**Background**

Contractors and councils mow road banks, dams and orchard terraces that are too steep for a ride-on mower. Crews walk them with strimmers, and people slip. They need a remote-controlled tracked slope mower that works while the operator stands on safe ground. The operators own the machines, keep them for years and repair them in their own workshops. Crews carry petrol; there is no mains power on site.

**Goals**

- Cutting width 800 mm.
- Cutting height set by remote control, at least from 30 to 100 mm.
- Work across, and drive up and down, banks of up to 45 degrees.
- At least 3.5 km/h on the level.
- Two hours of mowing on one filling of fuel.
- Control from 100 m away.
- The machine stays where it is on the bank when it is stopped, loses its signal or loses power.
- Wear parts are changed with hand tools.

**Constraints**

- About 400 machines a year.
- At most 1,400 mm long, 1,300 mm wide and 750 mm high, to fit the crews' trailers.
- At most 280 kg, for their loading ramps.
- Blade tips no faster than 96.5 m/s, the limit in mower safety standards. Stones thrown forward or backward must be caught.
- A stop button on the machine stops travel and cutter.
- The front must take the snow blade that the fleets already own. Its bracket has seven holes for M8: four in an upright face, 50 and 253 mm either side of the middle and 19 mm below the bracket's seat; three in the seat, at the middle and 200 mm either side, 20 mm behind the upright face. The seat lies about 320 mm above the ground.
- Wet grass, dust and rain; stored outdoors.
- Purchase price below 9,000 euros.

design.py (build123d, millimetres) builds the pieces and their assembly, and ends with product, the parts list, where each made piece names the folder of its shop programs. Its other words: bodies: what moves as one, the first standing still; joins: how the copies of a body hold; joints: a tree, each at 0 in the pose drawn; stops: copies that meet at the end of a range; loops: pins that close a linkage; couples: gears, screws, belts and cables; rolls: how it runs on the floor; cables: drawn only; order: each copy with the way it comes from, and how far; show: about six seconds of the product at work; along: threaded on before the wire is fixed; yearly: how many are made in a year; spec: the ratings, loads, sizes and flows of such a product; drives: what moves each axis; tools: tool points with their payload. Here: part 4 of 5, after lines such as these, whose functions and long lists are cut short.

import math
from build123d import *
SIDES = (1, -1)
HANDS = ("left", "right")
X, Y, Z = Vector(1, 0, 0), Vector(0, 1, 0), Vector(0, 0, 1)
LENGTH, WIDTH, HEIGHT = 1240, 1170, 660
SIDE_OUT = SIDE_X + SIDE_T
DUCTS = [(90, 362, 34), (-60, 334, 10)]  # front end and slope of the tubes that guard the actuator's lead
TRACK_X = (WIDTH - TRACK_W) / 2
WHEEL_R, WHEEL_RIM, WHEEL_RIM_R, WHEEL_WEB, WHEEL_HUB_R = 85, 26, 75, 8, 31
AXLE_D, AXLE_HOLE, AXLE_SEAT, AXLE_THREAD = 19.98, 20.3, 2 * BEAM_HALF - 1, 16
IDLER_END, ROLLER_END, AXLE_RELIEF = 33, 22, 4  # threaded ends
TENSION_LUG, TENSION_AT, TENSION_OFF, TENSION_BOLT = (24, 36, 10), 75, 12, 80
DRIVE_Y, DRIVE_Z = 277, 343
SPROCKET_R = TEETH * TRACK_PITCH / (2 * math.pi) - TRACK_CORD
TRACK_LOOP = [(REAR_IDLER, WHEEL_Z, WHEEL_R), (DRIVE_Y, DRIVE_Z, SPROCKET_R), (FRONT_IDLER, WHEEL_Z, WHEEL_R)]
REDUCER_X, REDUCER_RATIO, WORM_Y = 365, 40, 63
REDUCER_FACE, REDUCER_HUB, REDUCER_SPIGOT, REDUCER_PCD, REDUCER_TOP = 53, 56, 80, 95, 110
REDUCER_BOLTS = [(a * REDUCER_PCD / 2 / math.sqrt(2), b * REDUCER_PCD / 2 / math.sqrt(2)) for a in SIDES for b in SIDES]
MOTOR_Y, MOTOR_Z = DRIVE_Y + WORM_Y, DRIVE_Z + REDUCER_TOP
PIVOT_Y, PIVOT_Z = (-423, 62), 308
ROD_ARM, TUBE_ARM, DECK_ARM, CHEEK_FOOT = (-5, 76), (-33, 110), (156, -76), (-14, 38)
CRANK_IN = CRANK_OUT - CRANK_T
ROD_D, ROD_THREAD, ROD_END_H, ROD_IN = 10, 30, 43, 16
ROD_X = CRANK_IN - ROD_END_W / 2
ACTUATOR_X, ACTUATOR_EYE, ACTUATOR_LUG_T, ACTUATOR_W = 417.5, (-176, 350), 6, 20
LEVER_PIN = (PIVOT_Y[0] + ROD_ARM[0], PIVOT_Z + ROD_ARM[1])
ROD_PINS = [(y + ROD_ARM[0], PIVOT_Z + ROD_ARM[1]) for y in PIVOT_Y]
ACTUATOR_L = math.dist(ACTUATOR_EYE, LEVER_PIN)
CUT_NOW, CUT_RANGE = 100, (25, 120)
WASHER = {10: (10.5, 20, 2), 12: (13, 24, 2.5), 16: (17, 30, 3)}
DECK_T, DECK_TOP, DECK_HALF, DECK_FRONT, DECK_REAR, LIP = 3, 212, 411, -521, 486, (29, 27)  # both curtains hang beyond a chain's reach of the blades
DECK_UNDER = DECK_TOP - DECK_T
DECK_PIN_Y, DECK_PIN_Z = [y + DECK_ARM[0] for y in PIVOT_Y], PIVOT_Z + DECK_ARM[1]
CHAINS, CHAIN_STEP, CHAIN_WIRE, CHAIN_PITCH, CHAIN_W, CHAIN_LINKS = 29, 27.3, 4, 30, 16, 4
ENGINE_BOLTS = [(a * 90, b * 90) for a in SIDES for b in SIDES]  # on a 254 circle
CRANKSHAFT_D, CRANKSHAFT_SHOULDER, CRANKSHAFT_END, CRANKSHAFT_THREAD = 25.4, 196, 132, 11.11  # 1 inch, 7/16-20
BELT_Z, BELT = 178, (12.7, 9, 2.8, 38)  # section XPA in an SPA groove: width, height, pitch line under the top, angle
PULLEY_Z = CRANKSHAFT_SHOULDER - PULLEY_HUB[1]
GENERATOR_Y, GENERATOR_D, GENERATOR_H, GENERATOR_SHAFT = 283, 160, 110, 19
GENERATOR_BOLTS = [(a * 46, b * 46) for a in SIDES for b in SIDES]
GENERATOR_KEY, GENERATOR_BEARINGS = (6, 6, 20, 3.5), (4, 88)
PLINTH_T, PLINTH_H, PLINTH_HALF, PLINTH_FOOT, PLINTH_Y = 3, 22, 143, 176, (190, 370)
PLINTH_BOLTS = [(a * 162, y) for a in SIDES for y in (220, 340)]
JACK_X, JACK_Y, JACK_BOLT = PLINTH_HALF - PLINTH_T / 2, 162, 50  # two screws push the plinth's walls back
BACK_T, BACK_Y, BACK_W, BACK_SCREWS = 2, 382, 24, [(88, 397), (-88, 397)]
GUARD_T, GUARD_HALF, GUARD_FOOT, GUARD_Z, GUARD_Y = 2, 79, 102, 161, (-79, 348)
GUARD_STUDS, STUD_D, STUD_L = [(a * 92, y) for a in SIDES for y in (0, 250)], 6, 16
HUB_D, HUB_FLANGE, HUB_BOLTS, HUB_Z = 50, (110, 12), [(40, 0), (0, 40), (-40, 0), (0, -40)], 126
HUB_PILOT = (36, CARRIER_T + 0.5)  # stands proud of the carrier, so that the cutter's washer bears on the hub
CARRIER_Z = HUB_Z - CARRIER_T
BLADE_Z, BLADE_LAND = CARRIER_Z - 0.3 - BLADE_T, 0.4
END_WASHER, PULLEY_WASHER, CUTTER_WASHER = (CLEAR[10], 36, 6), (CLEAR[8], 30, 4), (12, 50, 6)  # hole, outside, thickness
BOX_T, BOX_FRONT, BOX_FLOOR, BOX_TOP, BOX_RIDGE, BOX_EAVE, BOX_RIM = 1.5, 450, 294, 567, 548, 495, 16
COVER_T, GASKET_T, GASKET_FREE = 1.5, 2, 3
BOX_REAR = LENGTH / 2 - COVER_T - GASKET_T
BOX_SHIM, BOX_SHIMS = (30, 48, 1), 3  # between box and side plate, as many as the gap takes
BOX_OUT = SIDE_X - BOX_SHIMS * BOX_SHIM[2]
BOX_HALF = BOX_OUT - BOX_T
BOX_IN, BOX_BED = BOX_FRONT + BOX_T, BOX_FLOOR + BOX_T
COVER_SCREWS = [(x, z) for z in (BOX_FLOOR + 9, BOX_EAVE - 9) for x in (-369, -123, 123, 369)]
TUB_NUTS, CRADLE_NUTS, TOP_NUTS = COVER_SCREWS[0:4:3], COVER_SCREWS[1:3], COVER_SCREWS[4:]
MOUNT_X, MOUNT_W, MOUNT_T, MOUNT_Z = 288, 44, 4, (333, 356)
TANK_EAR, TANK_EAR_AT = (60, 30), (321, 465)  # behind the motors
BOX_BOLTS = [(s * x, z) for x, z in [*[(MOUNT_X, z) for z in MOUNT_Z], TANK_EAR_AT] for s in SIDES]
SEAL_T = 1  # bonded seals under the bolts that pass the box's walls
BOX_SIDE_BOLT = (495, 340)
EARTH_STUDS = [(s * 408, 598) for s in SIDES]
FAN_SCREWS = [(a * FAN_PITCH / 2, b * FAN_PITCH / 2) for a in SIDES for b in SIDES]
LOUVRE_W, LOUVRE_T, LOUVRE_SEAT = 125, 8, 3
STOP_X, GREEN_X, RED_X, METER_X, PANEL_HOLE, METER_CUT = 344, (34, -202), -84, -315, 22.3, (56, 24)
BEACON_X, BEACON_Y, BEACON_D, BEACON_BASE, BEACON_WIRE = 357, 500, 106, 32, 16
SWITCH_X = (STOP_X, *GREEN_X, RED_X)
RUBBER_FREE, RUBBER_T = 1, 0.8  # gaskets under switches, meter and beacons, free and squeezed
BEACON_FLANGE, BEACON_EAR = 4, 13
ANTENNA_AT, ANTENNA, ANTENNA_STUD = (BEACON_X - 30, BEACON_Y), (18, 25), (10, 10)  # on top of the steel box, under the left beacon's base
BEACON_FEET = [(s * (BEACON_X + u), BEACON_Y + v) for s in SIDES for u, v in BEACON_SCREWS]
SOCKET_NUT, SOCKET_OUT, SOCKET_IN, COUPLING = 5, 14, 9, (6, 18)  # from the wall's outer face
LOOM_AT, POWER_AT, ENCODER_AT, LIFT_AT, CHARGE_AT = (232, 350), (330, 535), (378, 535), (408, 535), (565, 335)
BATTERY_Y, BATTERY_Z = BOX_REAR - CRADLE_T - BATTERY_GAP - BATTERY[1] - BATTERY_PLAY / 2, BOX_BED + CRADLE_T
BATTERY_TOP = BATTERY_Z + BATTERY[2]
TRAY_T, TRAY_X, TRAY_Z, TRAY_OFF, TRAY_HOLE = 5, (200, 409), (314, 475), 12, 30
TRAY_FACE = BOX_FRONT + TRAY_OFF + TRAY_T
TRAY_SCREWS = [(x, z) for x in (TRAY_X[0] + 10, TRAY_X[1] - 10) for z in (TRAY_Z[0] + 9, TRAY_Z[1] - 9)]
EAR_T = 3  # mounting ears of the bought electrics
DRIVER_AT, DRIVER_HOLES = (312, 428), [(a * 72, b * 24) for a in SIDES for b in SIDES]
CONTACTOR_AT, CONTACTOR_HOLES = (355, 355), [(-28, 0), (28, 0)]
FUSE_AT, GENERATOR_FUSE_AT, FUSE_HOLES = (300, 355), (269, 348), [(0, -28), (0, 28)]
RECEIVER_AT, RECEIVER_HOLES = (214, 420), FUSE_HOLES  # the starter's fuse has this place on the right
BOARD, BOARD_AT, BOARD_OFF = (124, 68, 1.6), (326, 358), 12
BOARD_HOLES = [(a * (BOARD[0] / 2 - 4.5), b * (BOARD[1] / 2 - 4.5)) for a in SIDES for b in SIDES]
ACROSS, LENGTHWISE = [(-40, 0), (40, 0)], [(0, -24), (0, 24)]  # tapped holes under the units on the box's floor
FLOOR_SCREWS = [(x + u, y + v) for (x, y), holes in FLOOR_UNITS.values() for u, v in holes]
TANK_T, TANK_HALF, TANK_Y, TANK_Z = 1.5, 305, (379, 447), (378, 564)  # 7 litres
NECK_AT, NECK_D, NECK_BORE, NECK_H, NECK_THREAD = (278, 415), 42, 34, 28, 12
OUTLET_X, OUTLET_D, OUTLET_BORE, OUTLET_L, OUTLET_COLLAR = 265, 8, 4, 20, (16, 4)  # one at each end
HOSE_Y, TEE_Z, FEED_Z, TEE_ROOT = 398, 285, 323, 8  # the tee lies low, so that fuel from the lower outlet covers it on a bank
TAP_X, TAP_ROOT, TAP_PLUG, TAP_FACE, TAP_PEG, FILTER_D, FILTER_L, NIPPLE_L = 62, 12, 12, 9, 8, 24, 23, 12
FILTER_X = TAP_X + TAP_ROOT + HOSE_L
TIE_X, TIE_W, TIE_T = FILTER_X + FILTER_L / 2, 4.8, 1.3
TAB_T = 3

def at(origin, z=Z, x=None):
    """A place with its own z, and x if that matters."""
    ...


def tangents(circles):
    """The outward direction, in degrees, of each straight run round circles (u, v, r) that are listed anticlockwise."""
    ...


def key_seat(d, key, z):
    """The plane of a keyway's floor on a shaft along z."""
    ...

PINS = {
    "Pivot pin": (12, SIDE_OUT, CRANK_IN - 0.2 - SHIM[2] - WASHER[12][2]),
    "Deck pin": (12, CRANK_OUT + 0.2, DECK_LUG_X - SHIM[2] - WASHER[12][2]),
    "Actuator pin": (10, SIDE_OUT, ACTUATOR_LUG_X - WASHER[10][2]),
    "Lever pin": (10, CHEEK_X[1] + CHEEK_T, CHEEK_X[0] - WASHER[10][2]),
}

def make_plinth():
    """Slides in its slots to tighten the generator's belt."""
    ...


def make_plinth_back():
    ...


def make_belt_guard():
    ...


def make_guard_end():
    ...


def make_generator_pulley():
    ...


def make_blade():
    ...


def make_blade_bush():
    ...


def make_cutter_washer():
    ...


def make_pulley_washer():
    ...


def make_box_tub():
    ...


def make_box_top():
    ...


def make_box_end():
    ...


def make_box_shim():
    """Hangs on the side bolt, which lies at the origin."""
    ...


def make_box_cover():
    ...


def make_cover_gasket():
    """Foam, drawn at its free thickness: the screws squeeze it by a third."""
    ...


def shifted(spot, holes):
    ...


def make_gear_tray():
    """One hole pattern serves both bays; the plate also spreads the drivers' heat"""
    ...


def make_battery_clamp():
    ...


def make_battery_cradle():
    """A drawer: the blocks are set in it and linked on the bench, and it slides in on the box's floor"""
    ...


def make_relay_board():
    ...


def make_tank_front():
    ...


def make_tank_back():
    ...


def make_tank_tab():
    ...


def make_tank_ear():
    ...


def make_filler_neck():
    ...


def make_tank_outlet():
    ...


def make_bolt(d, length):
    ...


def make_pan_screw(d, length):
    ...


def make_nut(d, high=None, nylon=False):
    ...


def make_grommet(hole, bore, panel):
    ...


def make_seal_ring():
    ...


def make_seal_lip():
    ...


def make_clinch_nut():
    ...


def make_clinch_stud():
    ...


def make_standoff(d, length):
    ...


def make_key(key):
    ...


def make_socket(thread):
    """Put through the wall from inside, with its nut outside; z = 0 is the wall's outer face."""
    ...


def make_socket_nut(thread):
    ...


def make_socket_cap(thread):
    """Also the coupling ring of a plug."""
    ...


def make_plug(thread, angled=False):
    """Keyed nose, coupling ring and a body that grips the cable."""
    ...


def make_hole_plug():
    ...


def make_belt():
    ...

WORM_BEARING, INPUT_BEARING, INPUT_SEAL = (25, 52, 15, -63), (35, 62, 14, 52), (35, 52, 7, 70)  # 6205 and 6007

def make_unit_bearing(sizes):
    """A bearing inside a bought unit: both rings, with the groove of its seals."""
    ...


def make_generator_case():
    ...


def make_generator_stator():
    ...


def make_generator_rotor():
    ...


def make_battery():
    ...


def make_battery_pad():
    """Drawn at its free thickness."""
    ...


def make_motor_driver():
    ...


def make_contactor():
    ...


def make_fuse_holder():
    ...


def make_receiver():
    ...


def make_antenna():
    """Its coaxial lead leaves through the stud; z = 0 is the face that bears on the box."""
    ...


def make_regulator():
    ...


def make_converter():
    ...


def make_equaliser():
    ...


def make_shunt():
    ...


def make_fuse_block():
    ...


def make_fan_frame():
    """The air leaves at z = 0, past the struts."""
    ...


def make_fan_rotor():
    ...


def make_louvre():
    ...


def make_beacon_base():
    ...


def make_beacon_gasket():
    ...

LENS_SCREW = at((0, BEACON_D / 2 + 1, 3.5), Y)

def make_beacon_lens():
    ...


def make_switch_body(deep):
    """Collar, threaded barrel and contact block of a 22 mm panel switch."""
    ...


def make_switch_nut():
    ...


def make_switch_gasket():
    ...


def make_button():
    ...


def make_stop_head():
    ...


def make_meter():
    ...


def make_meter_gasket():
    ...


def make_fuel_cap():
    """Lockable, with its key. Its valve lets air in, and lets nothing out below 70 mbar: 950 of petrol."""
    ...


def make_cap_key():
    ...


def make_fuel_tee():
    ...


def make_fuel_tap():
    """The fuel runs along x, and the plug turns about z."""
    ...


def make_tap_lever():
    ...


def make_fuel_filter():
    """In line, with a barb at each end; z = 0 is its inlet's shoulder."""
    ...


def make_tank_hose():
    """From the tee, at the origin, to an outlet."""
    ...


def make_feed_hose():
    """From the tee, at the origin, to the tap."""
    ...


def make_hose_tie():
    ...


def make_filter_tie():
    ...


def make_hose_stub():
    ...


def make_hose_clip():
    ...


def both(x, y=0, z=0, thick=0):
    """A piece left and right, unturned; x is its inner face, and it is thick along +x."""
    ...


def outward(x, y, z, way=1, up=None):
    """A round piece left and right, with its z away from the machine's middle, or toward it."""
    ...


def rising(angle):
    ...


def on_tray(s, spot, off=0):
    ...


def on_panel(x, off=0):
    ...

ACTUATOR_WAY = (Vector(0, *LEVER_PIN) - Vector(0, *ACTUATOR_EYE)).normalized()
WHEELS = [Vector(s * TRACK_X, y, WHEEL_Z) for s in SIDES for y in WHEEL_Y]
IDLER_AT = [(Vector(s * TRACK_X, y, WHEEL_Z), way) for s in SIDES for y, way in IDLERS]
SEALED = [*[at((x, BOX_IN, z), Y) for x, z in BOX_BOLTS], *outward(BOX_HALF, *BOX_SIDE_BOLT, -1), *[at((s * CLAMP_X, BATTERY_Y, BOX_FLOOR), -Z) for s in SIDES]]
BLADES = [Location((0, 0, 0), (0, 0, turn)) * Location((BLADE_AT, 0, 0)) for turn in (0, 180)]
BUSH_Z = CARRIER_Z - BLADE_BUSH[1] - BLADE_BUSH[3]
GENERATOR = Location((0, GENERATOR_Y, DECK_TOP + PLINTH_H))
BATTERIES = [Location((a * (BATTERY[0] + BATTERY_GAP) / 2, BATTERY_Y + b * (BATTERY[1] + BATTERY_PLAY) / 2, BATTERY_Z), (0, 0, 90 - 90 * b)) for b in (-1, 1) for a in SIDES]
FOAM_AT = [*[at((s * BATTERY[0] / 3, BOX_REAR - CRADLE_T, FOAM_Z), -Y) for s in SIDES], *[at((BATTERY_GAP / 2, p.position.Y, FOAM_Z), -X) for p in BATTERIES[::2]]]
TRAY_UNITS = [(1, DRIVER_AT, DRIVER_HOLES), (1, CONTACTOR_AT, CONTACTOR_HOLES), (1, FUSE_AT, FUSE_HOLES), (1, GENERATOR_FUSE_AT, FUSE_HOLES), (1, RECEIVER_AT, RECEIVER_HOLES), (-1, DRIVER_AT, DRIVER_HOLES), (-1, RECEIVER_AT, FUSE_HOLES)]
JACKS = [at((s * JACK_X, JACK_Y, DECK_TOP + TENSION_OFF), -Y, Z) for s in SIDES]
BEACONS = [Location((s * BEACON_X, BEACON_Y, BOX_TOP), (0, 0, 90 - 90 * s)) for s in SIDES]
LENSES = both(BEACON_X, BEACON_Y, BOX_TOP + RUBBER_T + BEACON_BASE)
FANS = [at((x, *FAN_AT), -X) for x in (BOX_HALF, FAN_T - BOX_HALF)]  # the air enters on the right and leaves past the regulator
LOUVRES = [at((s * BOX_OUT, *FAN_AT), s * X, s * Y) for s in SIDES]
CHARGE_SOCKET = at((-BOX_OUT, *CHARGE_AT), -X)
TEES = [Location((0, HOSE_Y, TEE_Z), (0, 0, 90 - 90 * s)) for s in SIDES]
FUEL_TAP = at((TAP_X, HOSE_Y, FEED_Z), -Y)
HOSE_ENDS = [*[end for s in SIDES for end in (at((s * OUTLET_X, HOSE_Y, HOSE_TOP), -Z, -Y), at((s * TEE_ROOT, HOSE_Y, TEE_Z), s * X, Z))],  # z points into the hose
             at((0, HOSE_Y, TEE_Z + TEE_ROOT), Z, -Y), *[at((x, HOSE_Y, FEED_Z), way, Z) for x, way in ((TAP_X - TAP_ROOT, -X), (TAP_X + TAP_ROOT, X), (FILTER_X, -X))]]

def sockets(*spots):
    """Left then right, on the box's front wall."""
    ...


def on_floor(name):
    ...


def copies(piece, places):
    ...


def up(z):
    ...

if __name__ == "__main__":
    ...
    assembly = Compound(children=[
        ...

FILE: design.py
        *copies(make_bolt(10, 20), [at((x, y, CARRIER_Z), -Z) for x, y in HUB_BOLTS]),  # Carrier bolt
        up(HUB_Z - HUB_PILOT[1] - CUTTER_WASHER[2]) * make_cutter_washer(),  # Cutter washer-1
        at((0, 0, HUB_Z - HUB_PILOT[1] - CUTTER_WASHER[2]), -Z) * make_bolt(CRANKSHAFT_THREAD, 44.5),  # Cutter bolt-1
        *copies(make_blade(), [p * up(BLADE_Z) for p in BLADES]),  # Blade
        *copies(make_blade_bush(), [p * up(BUSH_Z) for p in BLADES]),  # Blade bush
        *copies(make_bolt(12, 35), [p * at(Z * BUSH_Z, -Z) for p in BLADES]),  # Blade bolt
        *copies(make_nut(12, nylon=True), [p * up(HUB_Z) for p in BLADES]),  # Blade nut
        up(DECK_TOP) * make_plinth(),  # Plinth-1
        up(DECK_TOP) * make_plinth_back(),  # Plinth back-1
        up(DECK_UNDER) * make_belt_guard(),  # Belt guard-1
        *copies(make_guard_end(), [Location((0, y, DECK_UNDER)) for y in (GUARD_Y[0] + GUARD_T, GUARD_Y[1])]),  # Guard end

        *copies(make_clinch_stud(), [*[at((x, y, DECK_TOP), -Z) for x, y in GUARD_STUDS], *[at((x, y, BOX_BED), -Z) for x, y in EARTH_STUDS]]),  # Clinch stud
        *copies(make_nut(6, nylon=True), [*[at((x, y, DECK_UNDER - GUARD_T), -Z) for x, y in GUARD_STUDS], *[at((x, y, BOX_FLOOR), -Z) for x, y in EARTH_STUDS]]),  # Stud nut
        GENERATOR * make_generator_case(),  # Generator case-1
        GENERATOR * up(31) * make_generator_stator(),  # Generator stator-1
        GENERATOR * make_generator_rotor(),  # Generator rotor-1
        *copies(make_unit_bearing(WORM_BEARING), [GENERATOR * up(z) for z in GENERATOR_BEARINGS]),  # Generator bearing
        Location((0, GENERATOR_Y, 0)) * Location(key_seat(GENERATOR_SHAFT, GENERATOR_KEY, (CRANKSHAFT_SHOULDER + PULLEY_Z + 1) / 2)) * make_key(GENERATOR_KEY),  # Generator key-1
        Location((0, GENERATOR_Y, PULLEY_Z)) * make_generator_pulley(),  # Generator pulley-1
        at((0, GENERATOR_Y, PULLEY_Z), -Z) * make_pulley_washer(),  # Pulley washer-1
        at((0, GENERATOR_Y, PULLEY_Z - PULLEY_WASHER[2]), -Z) * make_bolt(8, 20),  # Pulley bolt-1
        *copies(make_bolt(8, 16), [GENERATOR * at((x, y, -PLINTH_T), -Z) for x, y in GENERATOR_BOLTS]),  # Generator bolt
        *copies(make_bolt(8, 20), [at((x, y, DECK_TOP + PLINTH_T)) for x, y in PLINTH_BOLTS]),  # Plinth bolt
        *copies(make_bolt(10, JACK_BOLT), [p * up(JACK_Y + JACK_BOLT - PLINTH_Y[0]) for p in JACKS]),  # Jack screw
        *copies(make_pan_screw(5, 12), [at((x, y, DECK_TOP + BACK_T)) for x, y in BACK_SCREWS]),  # Plinth screw
        *copies(make_nut(5, nylon=True), [at((x, y, DECK_UNDER), -Z) for x, y in BACK_SCREWS]),  # Plinth screw nut
        up(BELT_Z) * make_belt(),  # Belt-1

        Location() * make_box_tub(),  # Box tub-1
        Location() * make_box_top(),  # Box top-1
        *copies(make_box_end(), both(BOX_HALF, thick=BOX_T)),  # Box end
        *copies(make_box_shim(), [p for k in range(BOX_SHIMS) for p in both(BOX_OUT + k * BOX_SHIM[2], *BOX_SIDE_BOLT, BOX_SHIM[2])]),  # Box shim
        Location((0, LENGTH / 2, 0)) * make_box_cover(),  # Box cover-1
        Location((0, LENGTH / 2 - COVER_T, 0)) * make_cover_gasket(),  # Cover gasket-1
        *copies(make_clinch_nut(), [*[at((x, BOX_REAR - BOX_T, z), -Y) for x, z in TUB_NUTS + CRADLE_NUTS + TOP_NUTS], *[at((x, y, BOX_TOP - BOX_T), -Z) for x, y in BEACON_FEET]]),  # Clinch nut
        *copies(make_pan_screw(5, 8), [at((x, LENGTH / 2, z), Y) for x, z in COVER_SCREWS]),  # Cover screw
        *copies(make_seal_ring(), SEALED),  # Bonded seal ring
        *copies(make_seal_lip(), SEALED),  # Bonded seal lip
        *copies(make_bolt(8, 20), [p * up(SEAL_T) for p in SEALED[:-2]]),  # Box bolt
        *copies(make_nut(8, nylon=True), [*[at((x, BOX_FRONT - MOUNT_T * (z in MOUNT_Z) - TAB_T, z), -Y) for x, z in BOX_BOLTS], *outward(SIDE_OUT, *BOX_SIDE_BOLT)]),  # Box nut
        sockets(LOOM_AT)[0] * make_socket(29),  # Generator socket-1
        sockets(LOOM_AT)[0] * make_plug(29),  # Generator plug-1
        sockets(LOOM_AT)[1] * make_socket(29),  # Engine socket-1
        sockets(LOOM_AT)[1] * make_plug(29),  # Engine plug-1
        *copies(make_socket(21), sockets(POWER_AT)),  # Motor socket
        *copies(make_plug(21, angled=True), sockets(POWER_AT)),  # Motor plug
        *copies(make_socket(13), sockets(ENCODER_AT)),  # Encoder socket
        *copies(make_plug(13, angled=True), sockets(ENCODER_AT)),  # Encoder plug
        *copies(make_socket(13), sockets(LIFT_AT)),  # Lift socket
        *copies(make_plug(13, angled=True), sockets(LIFT_AT)),  # Lift plug
        CHARGE_SOCKET * make_socket(13),  # Charge socket-1
        CHARGE_SOCKET * make_socket_cap(13),  # Charge cap-1
        at((BOX_OUT, *CHARGE_AT), X) * make_hole_plug(),  # Hole plug-1
        *copies(make_socket_nut(29), sockets(LOOM_AT)),  # Loom socket nut
        *copies(make_socket_nut(21), sockets(POWER_AT)),  # Motor socket nut
        *copies(make_socket_nut(13), [*sockets(ENCODER_AT, LIFT_AT), CHARGE_SOCKET]),  # Lead socket nut
        *copies(make_fan_frame(), FANS),  # Fan frame
        *copies(make_fan_rotor(), FANS),  # Fan rotor
        *copies(make_louvre(), LOUVRES),  # Louvre
        *copies(make_pan_screw(5, 12), [p * Location((u, v, LOUVRE_SEAT)) for p in LOUVRES for u, v in FAN_SCREWS]),  # Fan screw
        *copies(make_standoff(4, TRAY_OFF), [at((s * x, BOX_FRONT, z), Y) for s in SIDES for x, z in TRAY_SCREWS]),  # Tray standoff
        *copies(make_gear_tray(), [at((0, TRAY_FACE - TRAY_T / 2, 0), Z, s * X) for s in SIDES]),  # Gear tray
        *copies(make_grommet(TRAY_HOLE, 24, TRAY_T), [on_tray(s, LOOM_AT) for s in SIDES]),  # Tray grommet
        *copies(make_pan_screw(4, 10), [on_tray(s, spot) for s in SIDES for spot in TRAY_SCREWS]),  # Tray screw
        *copies(make_motor_driver(), [on_tray(s, DRIVER_AT) for s in SIDES]),  # Motor driver
        on_tray(1, CONTACTOR_AT) * make_contactor(),  # Contactor-1
        on_tray(1, FUSE_AT) * make_fuse_holder(),  # Main fuse-1
        on_tray(1, GENERATOR_FUSE_AT) * make_fuse_holder(),  # Generator fuse-1
        on_tray(-1, RECEIVER_AT) * make_fuse_holder(),  # Starter fuse-1
        on_tray(1, RECEIVER_AT) * make_receiver(),  # Receiver-1
        *copies(make_pan_screw(4, 8), [on_tray(s, spot, EAR_T) for s, centre, holes in TRAY_UNITS for spot in shifted(centre, holes)]),  # Unit screw
        *copies(make_standoff(3, BOARD_OFF), [on_tray(-1, spot, -TRAY_T) for spot in shifted(BOARD_AT, BOARD_HOLES)]),  # Board standoff
        on_tray(-1, BOARD_AT, BOARD_OFF - TRAY_T) * make_relay_board(),  # Relay board-1
        *copies(make_pan_screw(3, 8), [on_tray(-1, spot, BOARD_OFF - TRAY_T + BOARD[2]) for spot in shifted(BOARD_AT, BOARD_HOLES)]),  # Board screw
        on_floor("regulator") * make_regulator(),  # Charge regulator-1
        on_floor("converter") * make_converter(),  # Converter-1
        on_floor("equaliser") * make_equaliser(),  # Equaliser-1
        on_floor("shunt") * make_shunt(),  # Battery shunt-1
        on_floor("fuses") * make_fuse_block(),  # Fuse block-1
        *copies(make_pan_screw(5, 10), [at((x, y, BOX_FLOOR), -Z) for x, y in FLOOR_SCREWS]),  # Floor screw
        *copies(make_pan_screw(5, 12), [at((x, y, BOX_TOP + RUBBER_T + BEACON_FLANGE)) for x, y in BEACON_FEET]),  # Beacon screw
        Location() * make_battery_cradle(),  # Battery cradle-1
        *copies(make_battery(), BATTERIES),  # Battery
        *copies(make_battery_pad(), FOAM_AT),  # Battery pad
        Location((0, BATTERY_Y, BATTERY_TOP)) * make_battery_clamp(),  # Battery clamp-1
        *copies(make_bolt(8, 180), [p * up(SEAL_T) for p in SEALED[-2:]]),  # Clamp bolt
        *copies(make_grommet(BEACON_WIRE, 10, BOX_T), both(BEACON_X, BEACON_Y, BOX_TOP)),  # Beacon grommet
        Location((*ANTENNA_AT, BOX_TOP)) * make_antenna(),  # Antenna-1
        at((*ANTENNA_AT, BOX_TOP - BOX_T), -Z) * make_nut(ANTENNA_STUD[0], 5),  # Antenna nut-1
        *copies(make_beacon_gasket(), BEACONS),  # Beacon gasket
        *copies(make_beacon_base(), [p * up(RUBBER_T) for p in BEACONS]),  # Beacon base
        *copies(make_beacon_lens(), LENSES),  # Beacon lens
        *copies(make_pan_screw(3, 6), [p * LENS_SCREW for p in LENSES]),  # Lens screw
        on_panel(STOP_X, RUBBER_T) * make_switch_body(44),  # Stop switch-1
        on_panel(STOP_X, RUBBER_T) * make_stop_head(),  # Stop head-1
        *copies(make_switch_body(28), [on_panel(x, RUBBER_T) for x in GREEN_X]),  # Green switch
        *copies(make_button(), [on_panel(x, RUBBER_T) for x in GREEN_X]),  # Green button
        on_panel(RED_X, RUBBER_T) * make_switch_body(28),  # Red switch-1
        on_panel(RED_X, RUBBER_T) * make_button(),  # Red button-1
        *copies(make_switch_nut(), [on_panel(x, -BOX_T - 6) for x in SWITCH_X]),  # Switch nut
        *copies(make_switch_gasket(), [on_panel(x) for x in SWITCH_X]),  # Switch gasket
        on_panel(METER_X) * make_meter_gasket(),  # Meter gasket-1
        on_panel(METER_X, RUBBER_T) * make_meter(),  # Battery meter-1

        Location() * make_tank_front(),  # Tank front-1
        Location() * make_tank_back(),  # Tank back-1
        *copies(make_tank_tab(), both(MOUNT_X, BOX_FRONT - MOUNT_T)),  # Tank tab
        *copies(make_tank_ear(), [at((s * TANK_EAR_AT[0], BOX_FRONT - TAB_T / 2, TANK_EAR_AT[1]), Z, s * X) for s in SIDES]),  # Tank ear
        Location((*NECK_AT, TANK_Z[1])) * make_filler_neck(),  # Filler neck-1
        *copies(make_tank_outlet(), [at((s * OUTLET_X, HOSE_Y, TANK_Z[0]), -Z) for s in SIDES]),  # Tank outlet
        Location((*NECK_AT, TANK_Z[1] + NECK_H)) * make_fuel_cap(),  # Fuel cap-1
        Location((*NECK_AT, TANK_Z[1] + NECK_H + 12), (0, 0, 40)) * make_cap_key(),  # Cap key-1
        *copies(make_tank_hose(), TEES),  # Tank hose
        TEES[0] * make_fuel_tee(),  # Fuel tee-1
        TEES[0] * make_feed_hose(),  # Feed hose-1
        FUEL_TAP * make_fuel_tap(),  # Fuel tap-1
        FUEL_TAP * make_tap_lever(),  # Tap lever-1
        at((TAP_X + TAP_ROOT, HOSE_Y, FEED_Z), X) * make_hose_stub(),  # Hose stub-1
        *copies(make_hose_clip(), [p * up(1) for p in HOSE_ENDS]),  # Hose clip
        at((FILTER_X, HOSE_Y, FEED_Z), -X) * make_fuel_filter(),  # Fuel filter-1
        Location((-TIE_X, 0, 0)) * make_hose_tie(),  # Hose tie-1
        Location((TIE_X, 0, 0)) * make_filter_tie(),  # Filter tie-1
    ])


def n(piece, *numbers):
    """The names of these copies."""
    return [f"{piece}-{k}" for k in numbers or (1,)]


def span(piece, last, first=1):
    return n(piece, *range(first, last + 1))


def made(finish, material, *pieces, **more):
    return {p: {"folder": p.lower().replace(" ", "_"), "material": material, "finish": finish, **more} for p in pieces}


def unit(name, parts):
    """The parts of one bought unit: material, finish, grams and any threads."""
    return {p: {"bought": name, "material": m, "finish": f, "grams": g, **({"threads": t[0]} if t else {})} for p, (m, f, g, *t) in parts.items()}


def thread(male, d, pitch, start, end):
    return {"male": male, "d": d, "pitch": pitch, "from": list(start), "to": list(end)}


def tapped(d, pitch, spots, deep):
    return [thread(False, d, pitch, (x, y, 0), (x, y, deep)) for x, y in spots]


def put(names, way=None, travel=None, **more):
    return {"put": names, **({"from": list(way)} if way is not None else {}), **({"travel": travel} if travel else {}), **more}


def group(name, *steps):
    return {"group": name, "steps": list(steps)}


def hinge(name, on, spot, axis, **more):
    return {"name": name, "type": "hinge", "on": on, "moves": name, "at": list(spot), "axis": list(axis), **more}


def joined(how, first, *others):
    return [[first, other, how] for other in others]


def lever_turn(cut):
    """The cranks' angle about +x at this cutting height."""
    return math.degrees(math.asin((DECK_ARM[1] + cut - CUT_NOW) / math.hypot(*DECK_ARM)) - math.atan2(DECK_ARM[1], DECK_ARM[0]))


def stroke(cut):
    pin_at = Vector(PIVOT_Y[0], PIVOT_Z) + Vector(ROD_ARM).rotate(Axis.Z, lever_turn(cut))
    return (pin_at - Vector(ACTUATOR_EYE)).length - ACTUATOR_L


BLACK, ZINC, YELLOW = "#24262a paint", "zinc steel", "#c9b56a steel"
S235, S355, DC01 = "mild steel S235", "structural steel S355", "steel DC01"
ENGINE = "petrol engine (four-stroke motor) 452 cc, 9.2 kW, vertical shaft 25.4, electric start, pressure oiling, governor set to 2200 rpm without load and sealed"
REDUCER = "worm gearbox NMRV 063, reducer 40:1, hollow shaft 25"
MOTOR = "brushless servo motor 48 V 1500 W, 110 frame, 5 N m, with encoder and spring-applied brake 4 N m"
ACTUATOR = "electric linear actuator 12 V, 1500 N, 6 mm/s, stroke 54, with end switches"
ALTERNATOR = "permanent-magnet generator 56 V 4000 W, from 3100 rpm"
STROKE = [stroke(cut) for cut in CUT_RANGE]
TURN = [lever_turn(cut) for cut in CUT_RANGE]
SWING = [-TURN[1] - 0.5, -TURN[0] + 0.5]

pieces = {
    **made(BLACK, S235, "Side rail", "Rail cap", "Reducer pad", "Cross member", "Cross cap", "Corner gusset", "Rear member", "Box mount", "Actuator lug", "Bumper cap",
           "Hoop bar", "Hoop leg", "Hoop foot", "Cable duct", "Fender", "Wheel beam", "Front bracket", "Beam bracket", "Tension lug", "Front crank", "Rear crank", "Lever cheek", "Inner web", "Outer web", "Tie tube",
           "Deck pan", "Deck skirt", "Deck rib", "Deck lug", "Chain bar", "Plinth", "Plinth back", "Tank tab", "Tank ear", "Filler neck", "Tank outlet", "Cutter hub"),
    **made(BLACK, DC01, "Belt guard", "Guard end", "Battery cradle", "Box tub", "Box top", "Box end", "Box cover", "Tank front", "Tank back"),
    **made(BLACK, "ductile iron", "Wheel", "Sprocket"),
    **made(BLACK, S355, "Side plate", "Bumper saddle", "Bumper stay", "Bumper bar", "Bumper wing", "Bumper tip", "Blade carrier"),
    **made(BLACK, "alloy steel 42CrMo4", "Blade"),
    **made("blackened steel", "steel C45", "Blade bush"),
    **made(ZINC, S235, "Spacer", "Shaft sleeve", "Tension block", "Pulley washer", "Battery clamp", "Tie rod"),
    **made(ZINC, S355, "End washer", "Cutter washer"),
    **made(ZINC, "galvanised steel DX51D", "Box shim"),
    **made(ZINC, "steel C45", "Idler axle", "Roller axle"),
    **made(ZINC, "alloy steel 42CrMo4", "Drive shaft"),
    **made(YELLOW, "steel C45", *PINS),
    **made("aluminium", "aluminium 6061-T6", "Engine pulley", "Generator pulley"),
    **made("aluminium", "aluminium 5052-H32", "Gear tray"),
    **made("black rubber", "foam", "Cover gasket"),
    **made("green", "FR4", "Relay board"),
    **{p: {"bought": size} for p, size in {
        "Washer M16": "ISO7089 M16", "Axle nut": "ISO4032 M16", "Tension screw": "ISO4017 M10x80", "Jam nut": "ISO4035 M10",
        "Bolt M10x25": "ISO4017 M10x25", "Reducer bolt": "ISO4017 M8x25", "Shaft cap screw": "ISO4762 M8x16", "Motor screw": "ISO4762 M8x35", "Motor nut": "ISO7040 M8", "Rod bolt": "ISO4017 M10x35",
        "Rod nut": "ISO7040 M10", "Carrier bolt": "ISO4017 M10x20", "Blade bolt": "ISO4017 M12x35", "Blade nut": "ISO7040 M12", "Pulley bolt": "ISO4017 M8x20", "Generator bolt": "ISO4017 M8x16",
        "Plinth bolt": "ISO4017 M8x20", "Jack screw": "ISO4017 M10x50", "Plinth screw": "ISO7045 M5x12", "Plinth screw nut": "ISO7040 M5", "Clinch nut": "CLINCH M5", "Cover screw": "ISO7045 M5x8", "Box bolt": "ISO4017 M8x20",
        "Box nut": "ISO7040 M8", "Tray standoff": "STANDOFF M4x12", "Tray screw": "ISO7045 M4x10", "Unit screw": "ISO7045 M4x8", "Board standoff": "STANDOFF M3x12", "Board screw": "ISO7045 M3x8",
        "Floor screw": "ISO7045 M5x10", "Beacon screw": "ISO7045 M5x12", "Clamp bolt": "ISO4017 M8x180", "Antenna nut": "ISO4035 M10x1"}.items()},
    "Washer M12": {"bought": "ISO7089 M12", "finish": YELLOW},
    "Washer M10": {"bought": "ISO7089 M10", "finish": YELLOW},
    "Clinch stud": {"bought": "STUD M6x16", "finish": YELLOW},
    "Stud nut": {"bought": "ISO7040 M6", "finish": YELLOW},
    **unit("four shim rings 12 x 18 x 0.5, DIN 988", {"Shim pack": ("steel", "bright steel", 2.2)}),
    **unit("countersunk rivet nut M8, sheet 1.5-4, steel, as set", {"Rivet nut": (ZINC, ZINC, 6, [thread(False, 8, 1.25, (0, 0, -6), (0, 0, -14))])}),
    **unit("bonded sealing washer M8, 8.7 x 14 x 1, steel and nitrile", {"Bonded seal ring": (ZINC, ZINC, 0.5), "Bonded seal lip": ("rubber NBR", "black rubber", 0.04)}),
    **unit("open cable bush for square tube 20 x 1.5", {"Duct bush": ("PE", "black plastic", 2)}),
    **unit("hex flange bolt M8 x 20, class 8.8, zinc plated, DIN 6921", {"Flange bolt": ("steel, class 8.8", YELLOW, 17, [thread(True, 8, 1.25, (0, 0, -2.5), (0, 0, -20))])}),
    **unit("hexagon bolt 7/16-20 x 1 3/4, grade 8", {"Cutter bolt": ("steel", ZINC, 46, [thread(True, CRANKSHAFT_THREAD, 1.27, (0, 0, 0), (0, 0, -44.5))])}),
    **unit("ball bearing 6204-2RS C3, 20 x 47 x 14, sealed", {"Wheel bearing outer ring": ("bearing steel", "steel", 72), "Wheel bearing inner ring": ("bearing steel", "steel", 34)}),
    **unit("ribbed insert for round tube 25 x 2.5, low head", {"Tube plug": ("PE", "black plastic", 3)}),
    **unit("quick-fit grommet, hole 30, bore 24, sheet 3", {"Tray grommet": ("rubber", "black rubber", 3)}),
    **unit("quick-fit grommet, hole 16, bore 10, sheet 1.5", {"Beacon grommet": ("rubber", "black rubber", 1)}),
    **unit("parallel key DIN6885 A 8 x 7 x 90, steel C45", {"Drive key": ("steel C45", "bright steel", 39)}),
    **unit("parallel key DIN6885 A 6 x 6 x 20, steel C45", {"Generator key": ("steel C45", "bright steel", 5)}),
    **unit("parallel key 6.35 x 6.35 x 56, steel C45", {"Engine key": ("steel C45", "bright steel", 17)}),
    **unit("flanged composite bush 12 x 14 x 9, flange 20", {"Bush": ("mild steel strip with sintered bronze and PTFE lining", "tin-plated steel", 4)}),
    **unit("R-clip 2.5 mm, for 9 to 13 mm pin, DIN11024, zinc-plated", {"R-clip": ("spring steel", YELLOW, 4)}),
    **unit("R-clip 2.5 mm, on a 10 mm pin, DIN11024, zinc-plated", {"Small R-clip": ("spring steel", ZINC, 4)}),
    **unit("female rod end M10, right-hand, bore 10, 14 kN", {"Rod end": (ZINC, ZINC, 55, [thread(False, 10, 1.5, (0, 0, -ROD_END_H), (0, 0, 20 - ROD_END_H))]), "Rod end ball": ("bearing steel", "chrome", 17)}),
    **unit("welded link chain 4 x 30, 4 links, self-colour", {"Chain": ("mild steel", "blackened steel", 32)}),
    **unit("rubber track 148 x 60 x 42, with steel cores and cords", {"Track": ("rubber", "#34373b rubber", 10550)}),
    **unit("cogged wedge belt XPA 932, 12.7 x 9", {"Belt": ("rubber", "black rubber", 98)}),
    **unit(REDUCER, {
        "Reducer case": ("aluminium", "#17181a paint", 2700, [thread(False, 8, 1.25, (s * REDUCER_FACE, u, v), (s * (REDUCER_FACE - 16), u, v)) for s in SIDES for u, v in REDUCER_BOLTS]),
        "Worm wheel": ("bronze", "bronze", 1600), "Worm": ("steel", "steel", 700), "Output bearing": ("bearing steel", "steel", 240), "Output seal": ("rubber NBR", "black rubber", 18),
        "Worm bearing": ("bearing steel", "steel", 130), "Input bearing": ("bearing steel", "steel", 150), "Input seal": ("rubber NBR", "black rubber", 12), "Oil plug": ("aluminium", "aluminium", 10)}),
    **unit("shaft cap for a size 63 worm drive", {"Shaft cap": ("PP", "black plastic", 40)}),
    **unit(MOTOR, {
        "Motor housing": ("aluminium", "#17181a paint", 1700), "Motor stator": ("electrical steel", "steel", 1790), "Motor winding": ("copper", "copper", 740), "Motor rotor": ("steel", "steel", 1750),
        "Motor key": ("steel", "steel", 7), "Motor bearing": ("bearing steel", "steel", 105), "Motor encoder": ("FR4", "green plastic", 12), "Motor cap": ("aluminium", "#3a3b3f paint", 110),
        "Motor end screw": ("steel", ZINC, 4), "Brake magnet": ("steel and copper", "steel", 720), "Brake armature": ("steel", "steel", 140), "Brake disc": ("friction lining", "grey plastic", 40)}),
    **unit(ACTUATOR, {"Actuator housing": ("aluminium", "aluminium", 560), "Actuator motor": ("steel", "#d9dadd paint", 480), "Actuator rod": ("stainless steel", "chrome", 200)}),
    **unit(ENGINE, {
        "Engine block": ("aluminium", "aluminium", 12600, tapped(10, 1.5, ENGINE_BOLTS, 27)),
        "Crankshaft": ("steel", "steel", 8200, [thread(False, CRANKSHAFT_THREAD, 1.27, (0, 0, CRANKSHAFT_END - DECK_TOP), (0, 0, CRANKSHAFT_END - DECK_TOP + 34))]),
        "Engine shroud": ("PA6-GF30", "#45474c plastic", 620), "Shroud screw": ("steel", ZINC, 8), "Screen ring": ("PA6", "#d8352a plastic", 60), "Intake screen": ("PA6", "#2c2e32 plastic", 70),
        "Valve cover": ("aluminium", "aluminium", 230), "Plug cap": ("steel", "chrome", 70), "Carburettor": ("aluminium", "aluminium", 380), "Choke solenoid": ("steel", "black paint", 90),
        "Air cleaner": ("PP", "#3b3c40 plastic", 520), "Muffler": ("steel", "#2e2e30 paint", 1400), "Muffler guard": ("steel", "black paint", 280), "Starter motor": ("steel", "aluminium", 1300),
        "Oil cap": ("PA6", "#f2d412 plastic", 30), "Oil filter": ("steel", "black paint", 210), "Fuel pump": ("aluminium", "aluminium", 110)}),
    **unit(ALTERNATOR, {
        "Generator case": ("aluminium", "black paint", 1600, tapped(8, 1.25, GENERATOR_BOLTS, 16)), "Generator stator": ("electrical steel and copper", "copper", 2700),
        "Generator rotor": ("steel", "steel", 1900, [thread(False, 8, 1.25, (0, 0, PULLEY_Z + 1 - DECK_TOP - PLINTH_H), (0, 0, PULLEY_Z + 23 - DECK_TOP - PLINTH_H))]), "Generator bearing": ("bearing steel", "steel", 130)}),
    **unit("sealed lead-acid battery 12 V 20 Ah", {"Battery": ("ABS", "#2b2d30 plastic", 6000)}),
    **unit("self-adhesive foam strip 12 x 10, cut to 60", {"Battery pad": ("foam", "black rubber", 0.8)}),
    **unit("servo motor driver 48 V, 30 A, 70 A peak, with pulse and enable inputs and brake output", {"Motor driver": ("aluminium", "black paint", 560)}),
    **unit("sealed contactor 48 V 150 A, coil 12 V", {"Contactor": ("PBT-GF30", "black plastic", 180)}),
    **unit("fuse holder with strip fuse 58 V 80 A", {"Main fuse": ("PBT-GF30", "#b0231c plastic", 50)}),
    **unit("fuse holder with slow strip fuse 58 V 80 A", {"Generator fuse": ("PBT-GF30", "#b0231c plastic", 50)}),
    **unit("fuse block 58 V with blade fuses of 10 A, 7.5 A and 2 A", {"Fuse block": ("PBT-GF30", "black plastic", 60, tapped(5, 0.8, LENGTHWISE, 12))}),
    **unit("current shunt 100 A 50 mV on an insulating base", {"Battery shunt": ("PBT-GF30", "black plastic", 80, tapped(5, 0.8, LENGTHWISE, 12))}),
    **unit("battery equaliser 4 x 12 V, 10 A, with fused leads", {"Equaliser": ("ABS", "black plastic", 250, tapped(5, 0.8, ACROSS, 12))}),
    **unit("axial fan 120 x 120 x 25, 12 V 3.6 W, 135 m3/h", {"Fan frame": ("PBT-GF30", "black plastic", 100), "Fan rotor": ("PBT-GF30", "dark grey plastic", 70)}),
    **unit("louvred guard for a 120 fan, with filter mat", {"Louvre": ("ABS", "black plastic", 40)}),
    **unit("self-tapping fan screw 5 x 12", {"Fan screw": ("steel", ZINC, 2.5, [thread(True, 5, -2, (0, 0, 0), (0, 0, -12))])}),
    **unit("hole plug 13 mm, flat head 16.5, panel 0.8 to 3.2", {"Hole plug": ("PA6", "black plastic", 0.6)}),
    **unit("fuse holder with strip fuse 32 V 100 A", {"Starter fuse": ("PBT-GF30", "#b0231c plastic", 50)}),
    **unit("radio receiver 2.4 GHz, 6 channels, 5 V, with fail-safe", {"Receiver": ("ABS", "black plastic", 20)}),
    **unit("screw-mount stub antenna 2.4 GHz, 2 dBi, M10 x 1 stud, with coaxial lead and U.FL connector", {"Antenna": ("ABS", "black plastic", 14, [thread(True, ANTENNA_STUD[0], 1, (0, 0, 0), (0, 0, -ANTENNA_STUD[1]))])}),
    **unit("three-phase rectifier and charge regulator 56 V 4000 W, battery current held to 5 A by shunt and temperature probe", {"Charge regulator": ("aluminium", "aluminium", 750, tapped(5, 0.8, ACROSS, 12))}),
    **unit("DC converter 48 V to 12 V, 30 A, with an enable lead", {"Converter": ("aluminium", "aluminium", 480, tapped(5, 0.8, ACROSS, 12))}),
    **unit("LED warning beacon 12 V 3 W, amber", {"Beacon base": ("ABS", "black plastic", 120), "Beacon lens": ("PC", "#ffb400 plastic", 80), "Lens screw": ("steel", ZINC, 0.6)}),
    **unit("flat gasket for the beacon's base, 96 x 112 x 1, NBR", {"Beacon gasket": ("rubber NBR", "black rubber", 4)}),
    **unit("flat gasket for the meter's bezel, 62 x 32 x 1, NBR", {"Meter gasket": ("rubber NBR", "black rubber", 1)}),
    **unit("emergency stop switch with a red mushroom head, 22 mm panel hole, twist release, 2 NC, 5 A, IP65", {"Stop switch": ("PA6", "aluminium", 42, [thread(True, 22, 1.5, (0, 0, 0), (0, 0, -13))]), "Stop head": ("PA6", "#e02a2e plastic", 14)}),
    **unit("panel push button 22 mm, green, 5 A, IP65", {"Green switch": ("aluminium", "aluminium", 28, [thread(True, 22, 1.5, (0, 0, 0), (0, 0, -13))]), "Green button": ("PC", "#00a596 plastic", 3)}),
    **unit("panel push button 22 mm, red, 5 A, IP65", {"Red switch": ("aluminium", "aluminium", 28, [thread(True, 22, 1.5, (0, 0, 0), (0, 0, -13))]), "Red button": ("PC", "#d9584a plastic", 3)}),
    **unit("flat panel gasket 22 x 29 x 1, NBR", {"Switch gasket": ("rubber NBR", "black rubber", 0.4)}),
    **unit("panel nut M22 x 1.5", {"Switch nut": ("PA6", "grey plastic", 4, [thread(False, 22, 1.5, (0, 0, 0), (0, 0, 6))])}),
    **unit("battery meter 48 V, snap-in", {"Battery meter": ("ABS", "black plastic", 25)}),
    **unit("locking fuel cap M42 x 2 with key, gasket and roll-over vent valve, tight to 70 mbar", {"Fuel cap": ("zinc", "#1f7fd0 paint", 110, [thread(False, NECK_D, 2, (0, 0, -NECK_THREAD), (0, 0, 0))]), "Cap key": ("steel", "#55575b plastic", 10)}),
    **unit("in-line fuel filter, 8 mm barbs", {"Fuel filter": ("PA6", "#e9b27a plastic", 12)}),
    **unit("fuel hose 8 x 13, NBR, cut to 28", {"Hose stub": ("rubber NBR", "black rubber", 3)}),
    **unit("fuel hose 8 x 13, NBR, cut to 328", {"Tank hose": ("rubber NBR", "black rubber", 35)}),
    **unit("moulded fuel hose elbow 8 x 13, NBR", {"Feed hose": ("rubber NBR", "black rubber", 8)}),
    **unit("hose tee, 8 mm barbs, brass", {"Fuel tee": ("brass", "brass", 30)}),
    **unit("in-line fuel tap (plug valve), quarter turn, 8 mm barbs", {"Fuel tap": ("brass", "brass", 36), "Tap lever": ("acetal (POM)", "black plastic", 5)}),
    **unit("cable tie 4.8 x 200, nylon", {"Hose tie": ("PA6", "black plastic", 1.2)}),
    **unit("cable tie 4.8 x 250, nylon", {"Filter tie": ("PA6", "black plastic", 1.5)}),
    **unit("spring band hose clip 13 mm", {"Hose clip": ("spring steel", ZINC, 2)}),
}
for name, size, poles in (("Generator", 29, "3 x 70 A"), ("Engine", 29, "2 x 80 A and 2 x 10 A"), ("Motor", 21, "3 x 30 A"), ("Encoder", 13, "8 x 3 A"), ("Lift", 13, "2 x 13 A"), ("Charge", 13, "3 x 13 A")):
    mate, kind = ("cap", "screw cap") if name == "Charge" else ("plug", "keyed cable plug")
    pieces |= unit(f"keyed panel socket {size} mm, {poles}, IP68", {f"{name} socket": ("PA6", "black plastic", size ** 2 // 25, [thread(True, size, 1, (0, 0, 0), (0, 0, SOCKET_OUT))])})
    pieces |= unit(f"{kind} {size} mm, {poles}, IP68", {f"{name} {mate}": ("PA6", "black plastic", size ** 2 // 18, [thread(False, size, 1, (0, 0, COUPLING[0]), (0, 0, SOCKET_OUT))])})
for name, size in (("Loom", 29), ("Motor", 21), ("Lead", 13)):
    pieces |= unit(f"panel nut M{size} x 1, nylon", {f"{name} socket nut": ("PA6", "black plastic", 2, [thread(False, size, 1, (0, 0, 0), (0, 0, SOCKET_NUT))])})
for name in ("Belt", "R-clip", "Small R-clip", "Tray grommet", "Beacon grommet", "Hose clip", "Hose tie", "Filter tie"):
    pieces[name]["flexible"] = True
for name, end in (("Idler axle", IDLER_END), ("Roller axle", ROLLER_END)):
    pieces[name]["threads"] = [thread(True, AXLE_THREAD, 2, (0, 0, s * (AXLE_SEAT / 2 + end)), (0, 0, s * (AXLE_SEAT / 2 + AXLE_RELIEF))) for s in SIDES]
pieces["Tension lug"]["threads"] = tapped(10, 1.5, [(0, 0)], TENSION_LUG[2])

ENGINE_PARTS = [f"{p}-1" for p, entry in pieces.items() if entry.get("bought") == ENGINE]
GENERATOR_PARTS = ["Generator case-1", "Generator stator-1", "Generator rotor-1", *span("Generator bearing", 2)]
WHEEL_NAMES = [f"{hand} {wheel}" for hand in HANDS for wheel in ("front idler", "front roller", "rear roller", "rear idler")]

# The idlers are set along their slots, 35 slack to 10 tight, and the generator along its own; both are clamped there and have no joint
bodies = {
    "frame": ["Side plate-1"],
    "lever": [*span("Front crank", 2), *span("Lever cheek", 4), *span("Inner web", 2), *span("Outer web", 2), "Tie tube-1", *span("Tube plug", 2), *n("Bush", 1, 2, 5, 6), *span("Lever pin", 2), *n("Washer M10", 3, 4), *n("Small R-clip", 3, 4), *n("Rod end ball", 1, 3)],
    "deck": ["Deck pan-1", *span("Deck skirt", 2), *span("Deck rib", 2), *span("Deck lug", 4), *span("Chain bar", 2), *span("Chain", 2 * CHAINS), *span("Flange bolt", 11, 8), *span("Deck pin", 4), *span("Washer M12", 8, 5), *span("R-clip", 8, 5),
             *span("Shim pack", 8, 5), *span("Shim pack", 16, 13), *span("Guard end", 2), *span("Clinch stud", 4), *span("Stud nut", 4), *n("Tension lug", 9, 10), *span("Jack screw", 2), *n("Jam nut", 13, 14),
             *[p for p in ENGINE_PARTS if p != "Crankshaft-1"], *span("Bolt M10x25", 8, 5), *[p for p in GENERATOR_PARTS if p != "Generator rotor-1"], "Plinth-1", "Plinth back-1", "Belt guard-1", "Belt-1",
             *span("Generator bolt", 4), *span("Plinth bolt", 4), *span("Rivet nut", 11, 8), *span("Plinth screw", 2), *span("Plinth screw nut", 2)],
    "cutter": ["Crankshaft-1", "Engine key-1", "Engine pulley-1", "Cutter hub-1", "Blade carrier-1", *span("Carrier bolt", 4), "Cutter washer-1", "Cutter bolt-1", *span("Blade bush", 2), *span("Blade bolt", 2), *span("Blade nut", 2)],
    "generator": ["Generator rotor-1", "Generator key-1", "Generator pulley-1", "Pulley washer-1", "Pulley bolt-1"],
    "fuel tap": ["Tap lever-1"],
    **{f"blade {k}": n("Blade", k) for k in (1, 2)},
    **{name: [f"Wheel-{k}", *n("Wheel bearing outer ring", 2 * k - 1, 2 * k)] for k, name in enumerate(WHEEL_NAMES, 1)},
}

joints = [
    hinge("lever", "frame", (0, PIVOT_Y[0], PIVOT_Z), X, range=[TURN[0] - 0.5, TURN[1] + 0.5]),
    hinge("deck", "lever", (0, DECK_PIN_Y[0], DECK_PIN_Z), X, range=SWING),
    hinge("cutter", "deck", (0, 0, HUB_Z), -Z),
    hinge("generator", "deck", (0, GENERATOR_Y, BELT_Z), -Z),
    *[hinge(f"blade {k}", "cutter", (p * up(BLADE_Z)).position, Z, slack=True) for k, p in enumerate(BLADES, 1)],
    *[hinge(name, "frame", spot, X) for name, spot in zip(WHEEL_NAMES, WHEELS)],
    hinge("fuel tap", "frame", FUEL_TAP.position, -Y, range=[0, 90], holds_by=["Fuel tap-1", "Tap lever-1"]),
]
couples = [{"follows": "generator", "drive": "cutter", "between": ["Generator pulley-1", "Engine pulley-1"], "belt": "Belt-1"}]
drives = [{"joint": "cutter", "by": ["Engine block-1", "Crankshaft-1"], "rated": 24, "peak": 28, "speed": 2200 * 6}]  # governed to keep the tips at 92 m/s
loops, joins = [], []

for k, (s, hand) in enumerate(zip(SIDES, HANDS), 1):
    pair = (2 * k - 1, 2 * k)
    bodies |= {
        f"{hand} sprocket": [f"Sprocket-{k}", f"Drive shaft-{k}", f"Shaft sleeve-{k}", f"Worm wheel-{k}", *n("Drive key", *pair), *n("End washer", k, k + 2), *n("Bolt M10x25", k, k + 2)],
        f"{hand} motor": [f"Motor rotor-{k}", f"Motor key-{k}", f"Brake disc-{k}", f"Worm-{k}"],
        f"{hand} rear crank": [f"Rear crank-{k}", *n("Bush", k + 2, k + 6), f"Rod bolt-{k}", f"Rod nut-{k}", f"Rod end ball-{2 * k}"],
        f"{hand} tie rod": [f"Tie rod-{k}", *n("Rod end", *pair), *n("Jam nut", 2 * k + 7, 2 * k + 8)],
        f"{hand} actuator": [f"Actuator housing-{k}", f"Actuator motor-{k}"],
        f"{hand} lift": [f"Actuator rod-{k}"],
    }
    joints += [
        hinge(f"{hand} sprocket", "frame", (s * TRACK_X, DRIVE_Y, DRIVE_Z), X),
        hinge(f"{hand} motor", "frame", (s * REDUCER_X, MOTOR_Y, MOTOR_Z), Z),
        hinge(f"{hand} rear crank", "frame", (s * CRANK_IN, PIVOT_Y[1], PIVOT_Z), X, range=[TURN[0] - 0.5, TURN[1] + 0.5]),
        hinge(f"{hand} tie rod", "lever", (s * ROD_X, *ROD_PINS[0]), X, range=SWING),
        hinge(f"{hand} actuator", "frame", (s * ACTUATOR_X, *ACTUATOR_EYE), X, range=[-3, 3]),
        {"name": f"{hand} lift", "type": "slide", "on": f"{hand} actuator", "moves": f"{hand} lift", "at": [s * ACTUATOR_X, *LEVER_PIN], "axis": list(ACTUATOR_WAY), "range": STROKE},
    ]
    loops += [
        {"between": [f"{hand} lift", "lever"], "at": [s * ACTUATOR_X, *LEVER_PIN], "axis": list(X)},
        {"between": [f"{hand} tie rod", f"{hand} rear crank"], "at": [s * ROD_X, *ROD_PINS[1]], "axis": list(X)},
        {"between": [f"{hand} rear crank", "deck"], "at": [s * CRANK_IN, DECK_PIN_Y[1], DECK_PIN_Z], "axis": list(X)},
    ]
    couples += [
        {"follows": f"{hand} motor", "drive": f"{hand} sprocket", "ratio": REDUCER_RATIO, "between": [f"Worm-{k}", f"Worm wheel-{k}"], "unit": True},
        *[{"follows": WHEEL_NAMES[w - 1], "drive": f"{hand} sprocket", "between": [f"Wheel-{w}", f"Sprocket-{k}"], "belt": f"Track-{k}", "ratio": SPROCKET_R / WHEEL_R} for w in range(4 * k - 3, 4 * k + 1)],
    ]
    drives += [
        {"joint": f"{hand} sprocket", "by": [f"Motor stator-{k}", f"Motor rotor-{k}"], "rated": 126, "peak": 265, "speed": 3700 * 6 / REDUCER_RATIO, "brake": True},
        {"joint": f"{hand} lift", "by": [f"Actuator housing-{k}", f"Actuator rod-{k}"], "rated": 1500, "peak": 1500, "speed": 6},
    ]
    brackets = [f"Front bracket-{k}", *n("Beam bracket", *pair)]
    joins += [  # MIG welds
        *joined("weld", f"Side plate-{k}", f"Side rail-{k}", "Rear member-1", f"Hoop foot-{k}", f"Fender-{k}", *n("Cable duct", *pair), *brackets),
        *joined("weld", "Cross member-1", f"Side rail-{k}", f"Cross cap-{k}", f"Corner gusset-{k}"),
        *joined("weld", f"Reducer pad-{k}", f"Side plate-{k}", f"Rail cap-{k}", "Rear member-1"),
        *joined("weld", "Bumper saddle-1", f"Bumper stay-{k}"),
        *joined("weld", f"Wheel beam-{k}", *brackets, *span("Tension lug", 4 * k, 4 * k - 3)),
        *joined("weld", f"Side rail-{k}", f"Actuator lug-{k}", f"Corner gusset-{k}", f"Rail cap-{k}"),
        *joined("weld", "Rear member-1", f"Box mount-{k}"),
        *joined("weld", "Bumper bar-1", f"Bumper stay-{k}", f"Bumper wing-{k}"),
        *joined("weld", f"Bumper tip-{k}", f"Bumper wing-{k}", f"Bumper cap-{k}"),
        *joined("weld", f"Hoop leg-{k}", "Hoop bar-1", f"Hoop foot-{k}"),
        *joined("weld", "Tie tube-1", f"Front crank-{k}", *n("Lever cheek", k, k + 2)),
        *joined("weld", f"Inner web-{k}", f"Front crank-{k}", f"Lever cheek-{k}"),
        *joined("weld", f"Outer web-{k}", f"Front crank-{k}", f"Lever cheek-{k + 2}"),
        *joined("weld", "Deck pan-1", f"Deck skirt-{k}", f"Deck rib-{k}", *n("Deck lug", k, k + 2), f"Tension lug-{k + 8}"),
        *joined("weld", "Belt guard-1", f"Guard end-{k}"),
        *joined("weld", f"Chain bar-{k}", *span("Chain", k * CHAINS, (k - 1) * CHAINS + 1)),
        *joined("weld", f"Box end-{k}", "Box tub-1", "Box top-1"),
        *joined("weld", "Tank front-1", f"Tank tab-{k}", f"Tank outlet-{k}"),
        *joined("weld", "Tank back-1", f"Tank ear-{k}"),
        *joined("press", "Tie tube-1", f"Tube plug-{k}"),
        *joined("press", f"Front crank-{k}", *n("Bush", k, k + 4)),
        *joined("press", f"Rear crank-{k}", *n("Bush", k + 2, k + 6)),
        *joined("press", f"Tank hose-{k}", f"Tank outlet-{k}", "Fuel tee-1"),  # pushed over their barbs
        *joined("clamp", f"Tank hose-{k}", *n("Hose clip", *pair)),
    ]
joins += [
    *joined("weld", "Box tub-1", "Box top-1"),
    *joined("weld", "Tank front-1", "Tank back-1", "Filler neck-1"),
    *[join for k in range(1, 9) for join in joined("press", f"Wheel-{k}", *n("Wheel bearing outer ring", 2 * k - 1, 2 * k))],
    *joined("crimp", "Cross member-1", *span("Rivet nut", 7)),
    *joined("crimp", "Deck pan-1", *span("Rivet nut", 11, 8)),
    *joined("press", "Deck pan-1", *span("Clinch stud", 4)),
    *joined("press", "Box tub-1", *span("Clinch nut", 2), *span("Tray standoff", 8), *n("Clinch stud", 5, 6)),
    *joined("press", "Battery cradle-1", *n("Clinch nut", 3, 4)),
    *joined("press", "Box top-1", *span("Clinch nut", 14, 5)),
    *joined("press", "Gear tray-2", *span("Board standoff", 4)),
    *joined("snap", "Box top-1", "Battery meter-1"),
    *joined("snap", "Box end-1", "Hole plug-1"),
    *joined("glue", "Box cover-1", "Cover gasket-1"),
    *joined("glue", "Battery cradle-1", *span("Battery pad", 2)),
    *joined("glue", "Battery-1", "Battery pad-3"),
    *joined("glue", "Battery-3", "Battery pad-4"),
    *joined("press", "Feed hose-1", "Fuel tee-1", "Fuel tap-1"),
    *joined("press", "Hose stub-1", "Fuel tap-1", "Fuel filter-1"),
    *joined("clamp", "Feed hose-1", *n("Hose clip", 5, 6)),
    *joined("clamp", "Hose stub-1", *n("Hose clip", 7, 8)),
    *joined("tie", "Hose tie-1", "Rear member-1", "Tank hose-2"),
    *joined("tie", "Filter tie-1", "Rear member-1", "Tank hose-1", "Fuel filter-1"),
    *[join for k in range(1, 5) for join in joined("press", f"Cable duct-{k}", *n("Duct bush", 2 * k - 1, 2 * k))],
    *[[clip, pin_name, "clamp"] for clip, pin_name in zip(span("R-clip", 8) + span("Small R-clip", 4), span("Pivot pin", 4) + span("Deck pin", 4) + span("Actuator pin", 2) + span("Lever pin", 2))],
]


def either(piece, way, travel, first=1):
    """The left copy from this way, then the right one from its mirror image."""
    return [put(n(piece, first + k), (s * way.X, way.Y, way.Z), travel) for k, s in enumerate(SIDES)]


def parts(bought, k=1):
    """The copies that make up the k-th such unit."""
    return [copy for p, entry in pieces.items() if entry.get("bought") == bought for each in [PER_UNIT.get(p, 1)] for copy in span(p, k * each, (k - 1) * each + 1)]


def from_behind(first, rise):
    """A way in through the box's rear opening."""
    return [list(first), [0, 0, rise], [0, 200, 0]]


def clipped(name, hose_copy, *clips):
    """A hose with a clip slid on at each end."""
    return group(name, put([hose_copy]), *[put(n("Hose clip", k), -HOSE_ENDS[k - 1].z_axis.direction, 10) for k in clips])


PER_UNIT = {"Output bearing": 2, "Output seal": 2, "Motor bearing": 2, "Generator bearing": 2, "Motor end screw": 4}
TO_SEALS = [*[[[0, 200, 0]]] * 6, *[[[-s * 30, 0, 0], [0, 200, 0]] for s in SIDES], *[[[0, 0, -20]]] * 2]
OUT_OF_TRACK = -sum((rising(way) for way in tangents(TRACK_LOOP)[:2]), Vector()).normalized()
OVER_RIM = [[0, 0, BOX_RIM - 0.5], [0, 200, 0]]

# Screws in tapped holes and the plain axle nuts (80 N m) go in with medium threadlocker, which also seals those in the box's walls.
# Frame, bumper, deck, belt guard, lever, box and tank are coated after welding.
# The jack screws set the belt to 400 N before the plinth's bolts are tightened.
# Leads and links are bolted to the batteries on the bench, but for the rear end of the link between the rows, which closes the string last.
order = [
    group("frame",
          put(n("Rear member")), *either("Side plate", X, 30), *either("Side rail", -X, 50), *either("Rail cap", -X, 50), *either("Reducer pad", -X, 50),
          put(n("Cross member"), -Y, 30), *either("Cross cap", X, 20), put(span("Corner gusset", 2), Z, 30), put(span("Box mount", 2), Y, 20), put(span("Actuator lug", 2), Z, 60),
          put(span("Hoop foot", 2), Z, 120), put(span("Hoop leg", 2), Z, 120), put(n("Hoop bar"), Z, 40), put(n("Cable duct", 1, 2), -X, 30), put(n("Cable duct", 3, 4), X, 30), put(span("Fender", 2), Z, 40),
          put(["Front bracket-1", *n("Beam bracket", 1, 2)], X, 80), put(["Front bracket-2", *n("Beam bracket", 3, 4)], -X, 80), put(span("Wheel beam", 2), -Z, 100), put(span("Tension lug", 8), -Z, 60),
          put(span("Rivet nut", 4), -Y, 30), put(span("Rivet nut", 7, 5), Z, 30)),
    put(["@frame"]),
    *[put(n("Duct bush", 2 * k + j), path=[list(rising(DUCTS[k % 2][2]) * way), [-40 if k < 2 else 40, 0, 0]]) for k in range(4) for j, way in ((1, -9), (2, 9))],
]
for k, name in enumerate(WHEEL_NAMES, 1):
    rings = [[f"Wheel bearing {race} ring-{j}" for race in ("outer", "inner")] for j in (2 * k - 1, 2 * k)]
    order += [group(name, put(n("Wheel", k)), put(rings[0], X, 20), put(n("Spacer", 3 * k - 2), -X, 40), put(rings[1], -X, 20)), put([f"@{name}"], -Z, 150), put(n("Spacer", 3 * k - 1, 3 * k), -Z, 60)]
for k, s in enumerate(SIDES, 1):
    pair, out, inner, outer = (2 * k - 1, 2 * k), s * X, (4 * k - 2 - (s < 0), 4 * k - (s < 0)), (4 * k - 3 + (s < 0), 4 * k - 1 + (s < 0))
    order += [
        put([*n("Idler axle", *pair), *n("Roller axle", *pair)], out, 130),
        put([*n("Tension block", *outer), *n("Washer M16", *outer)], out, 40), put(n("Axle nut", *outer, *[j + 8 for j in outer]), out, 30),
        put(n("Tension block", *inner), -out, 40), put(n("Axle nut", *inner), -out, 20),
        put(n("Washer M16", *inner), path=[[-s * ROLLER_END, 0, 0], [0, 0, -60]]), put(n("Axle nut", *[j + 8 for j in inner]), path=[[-s * (ROLLER_END - WASHER[16][2]), 0, 0], [0, 0, -60]]),
        group(f"drive {k}", put(parts(REDUCER, k)), put(parts(MOTOR, k), Z, 60), put(span("Motor screw", 4 * k, 4 * k - 3), Z, 198),
              *[put(n("Motor nut", 4 * k - 2 - side, 4 * k - 1 - side), path=[[0, 0, -14], [side * 40, 0, 0]]) for side in SIDES]),
        put([f"@drive {k}"], path=[[-s * 140, 0, 0], [0, 24, 0], [0, 0, 500]]), put(span("Reducer bolt", 4 * k, 4 * k - 3), out, 30),
    ]
for k in range(1, 9):
    way = IDLER_AT[(k - 1) // 2][1] * Y
    order += [group(f"tensioner {k}", put(n("Tension screw", k)), put(n("Jam nut", k), -way, 75)), put([f"@tensioner {k}"], way, 70)]
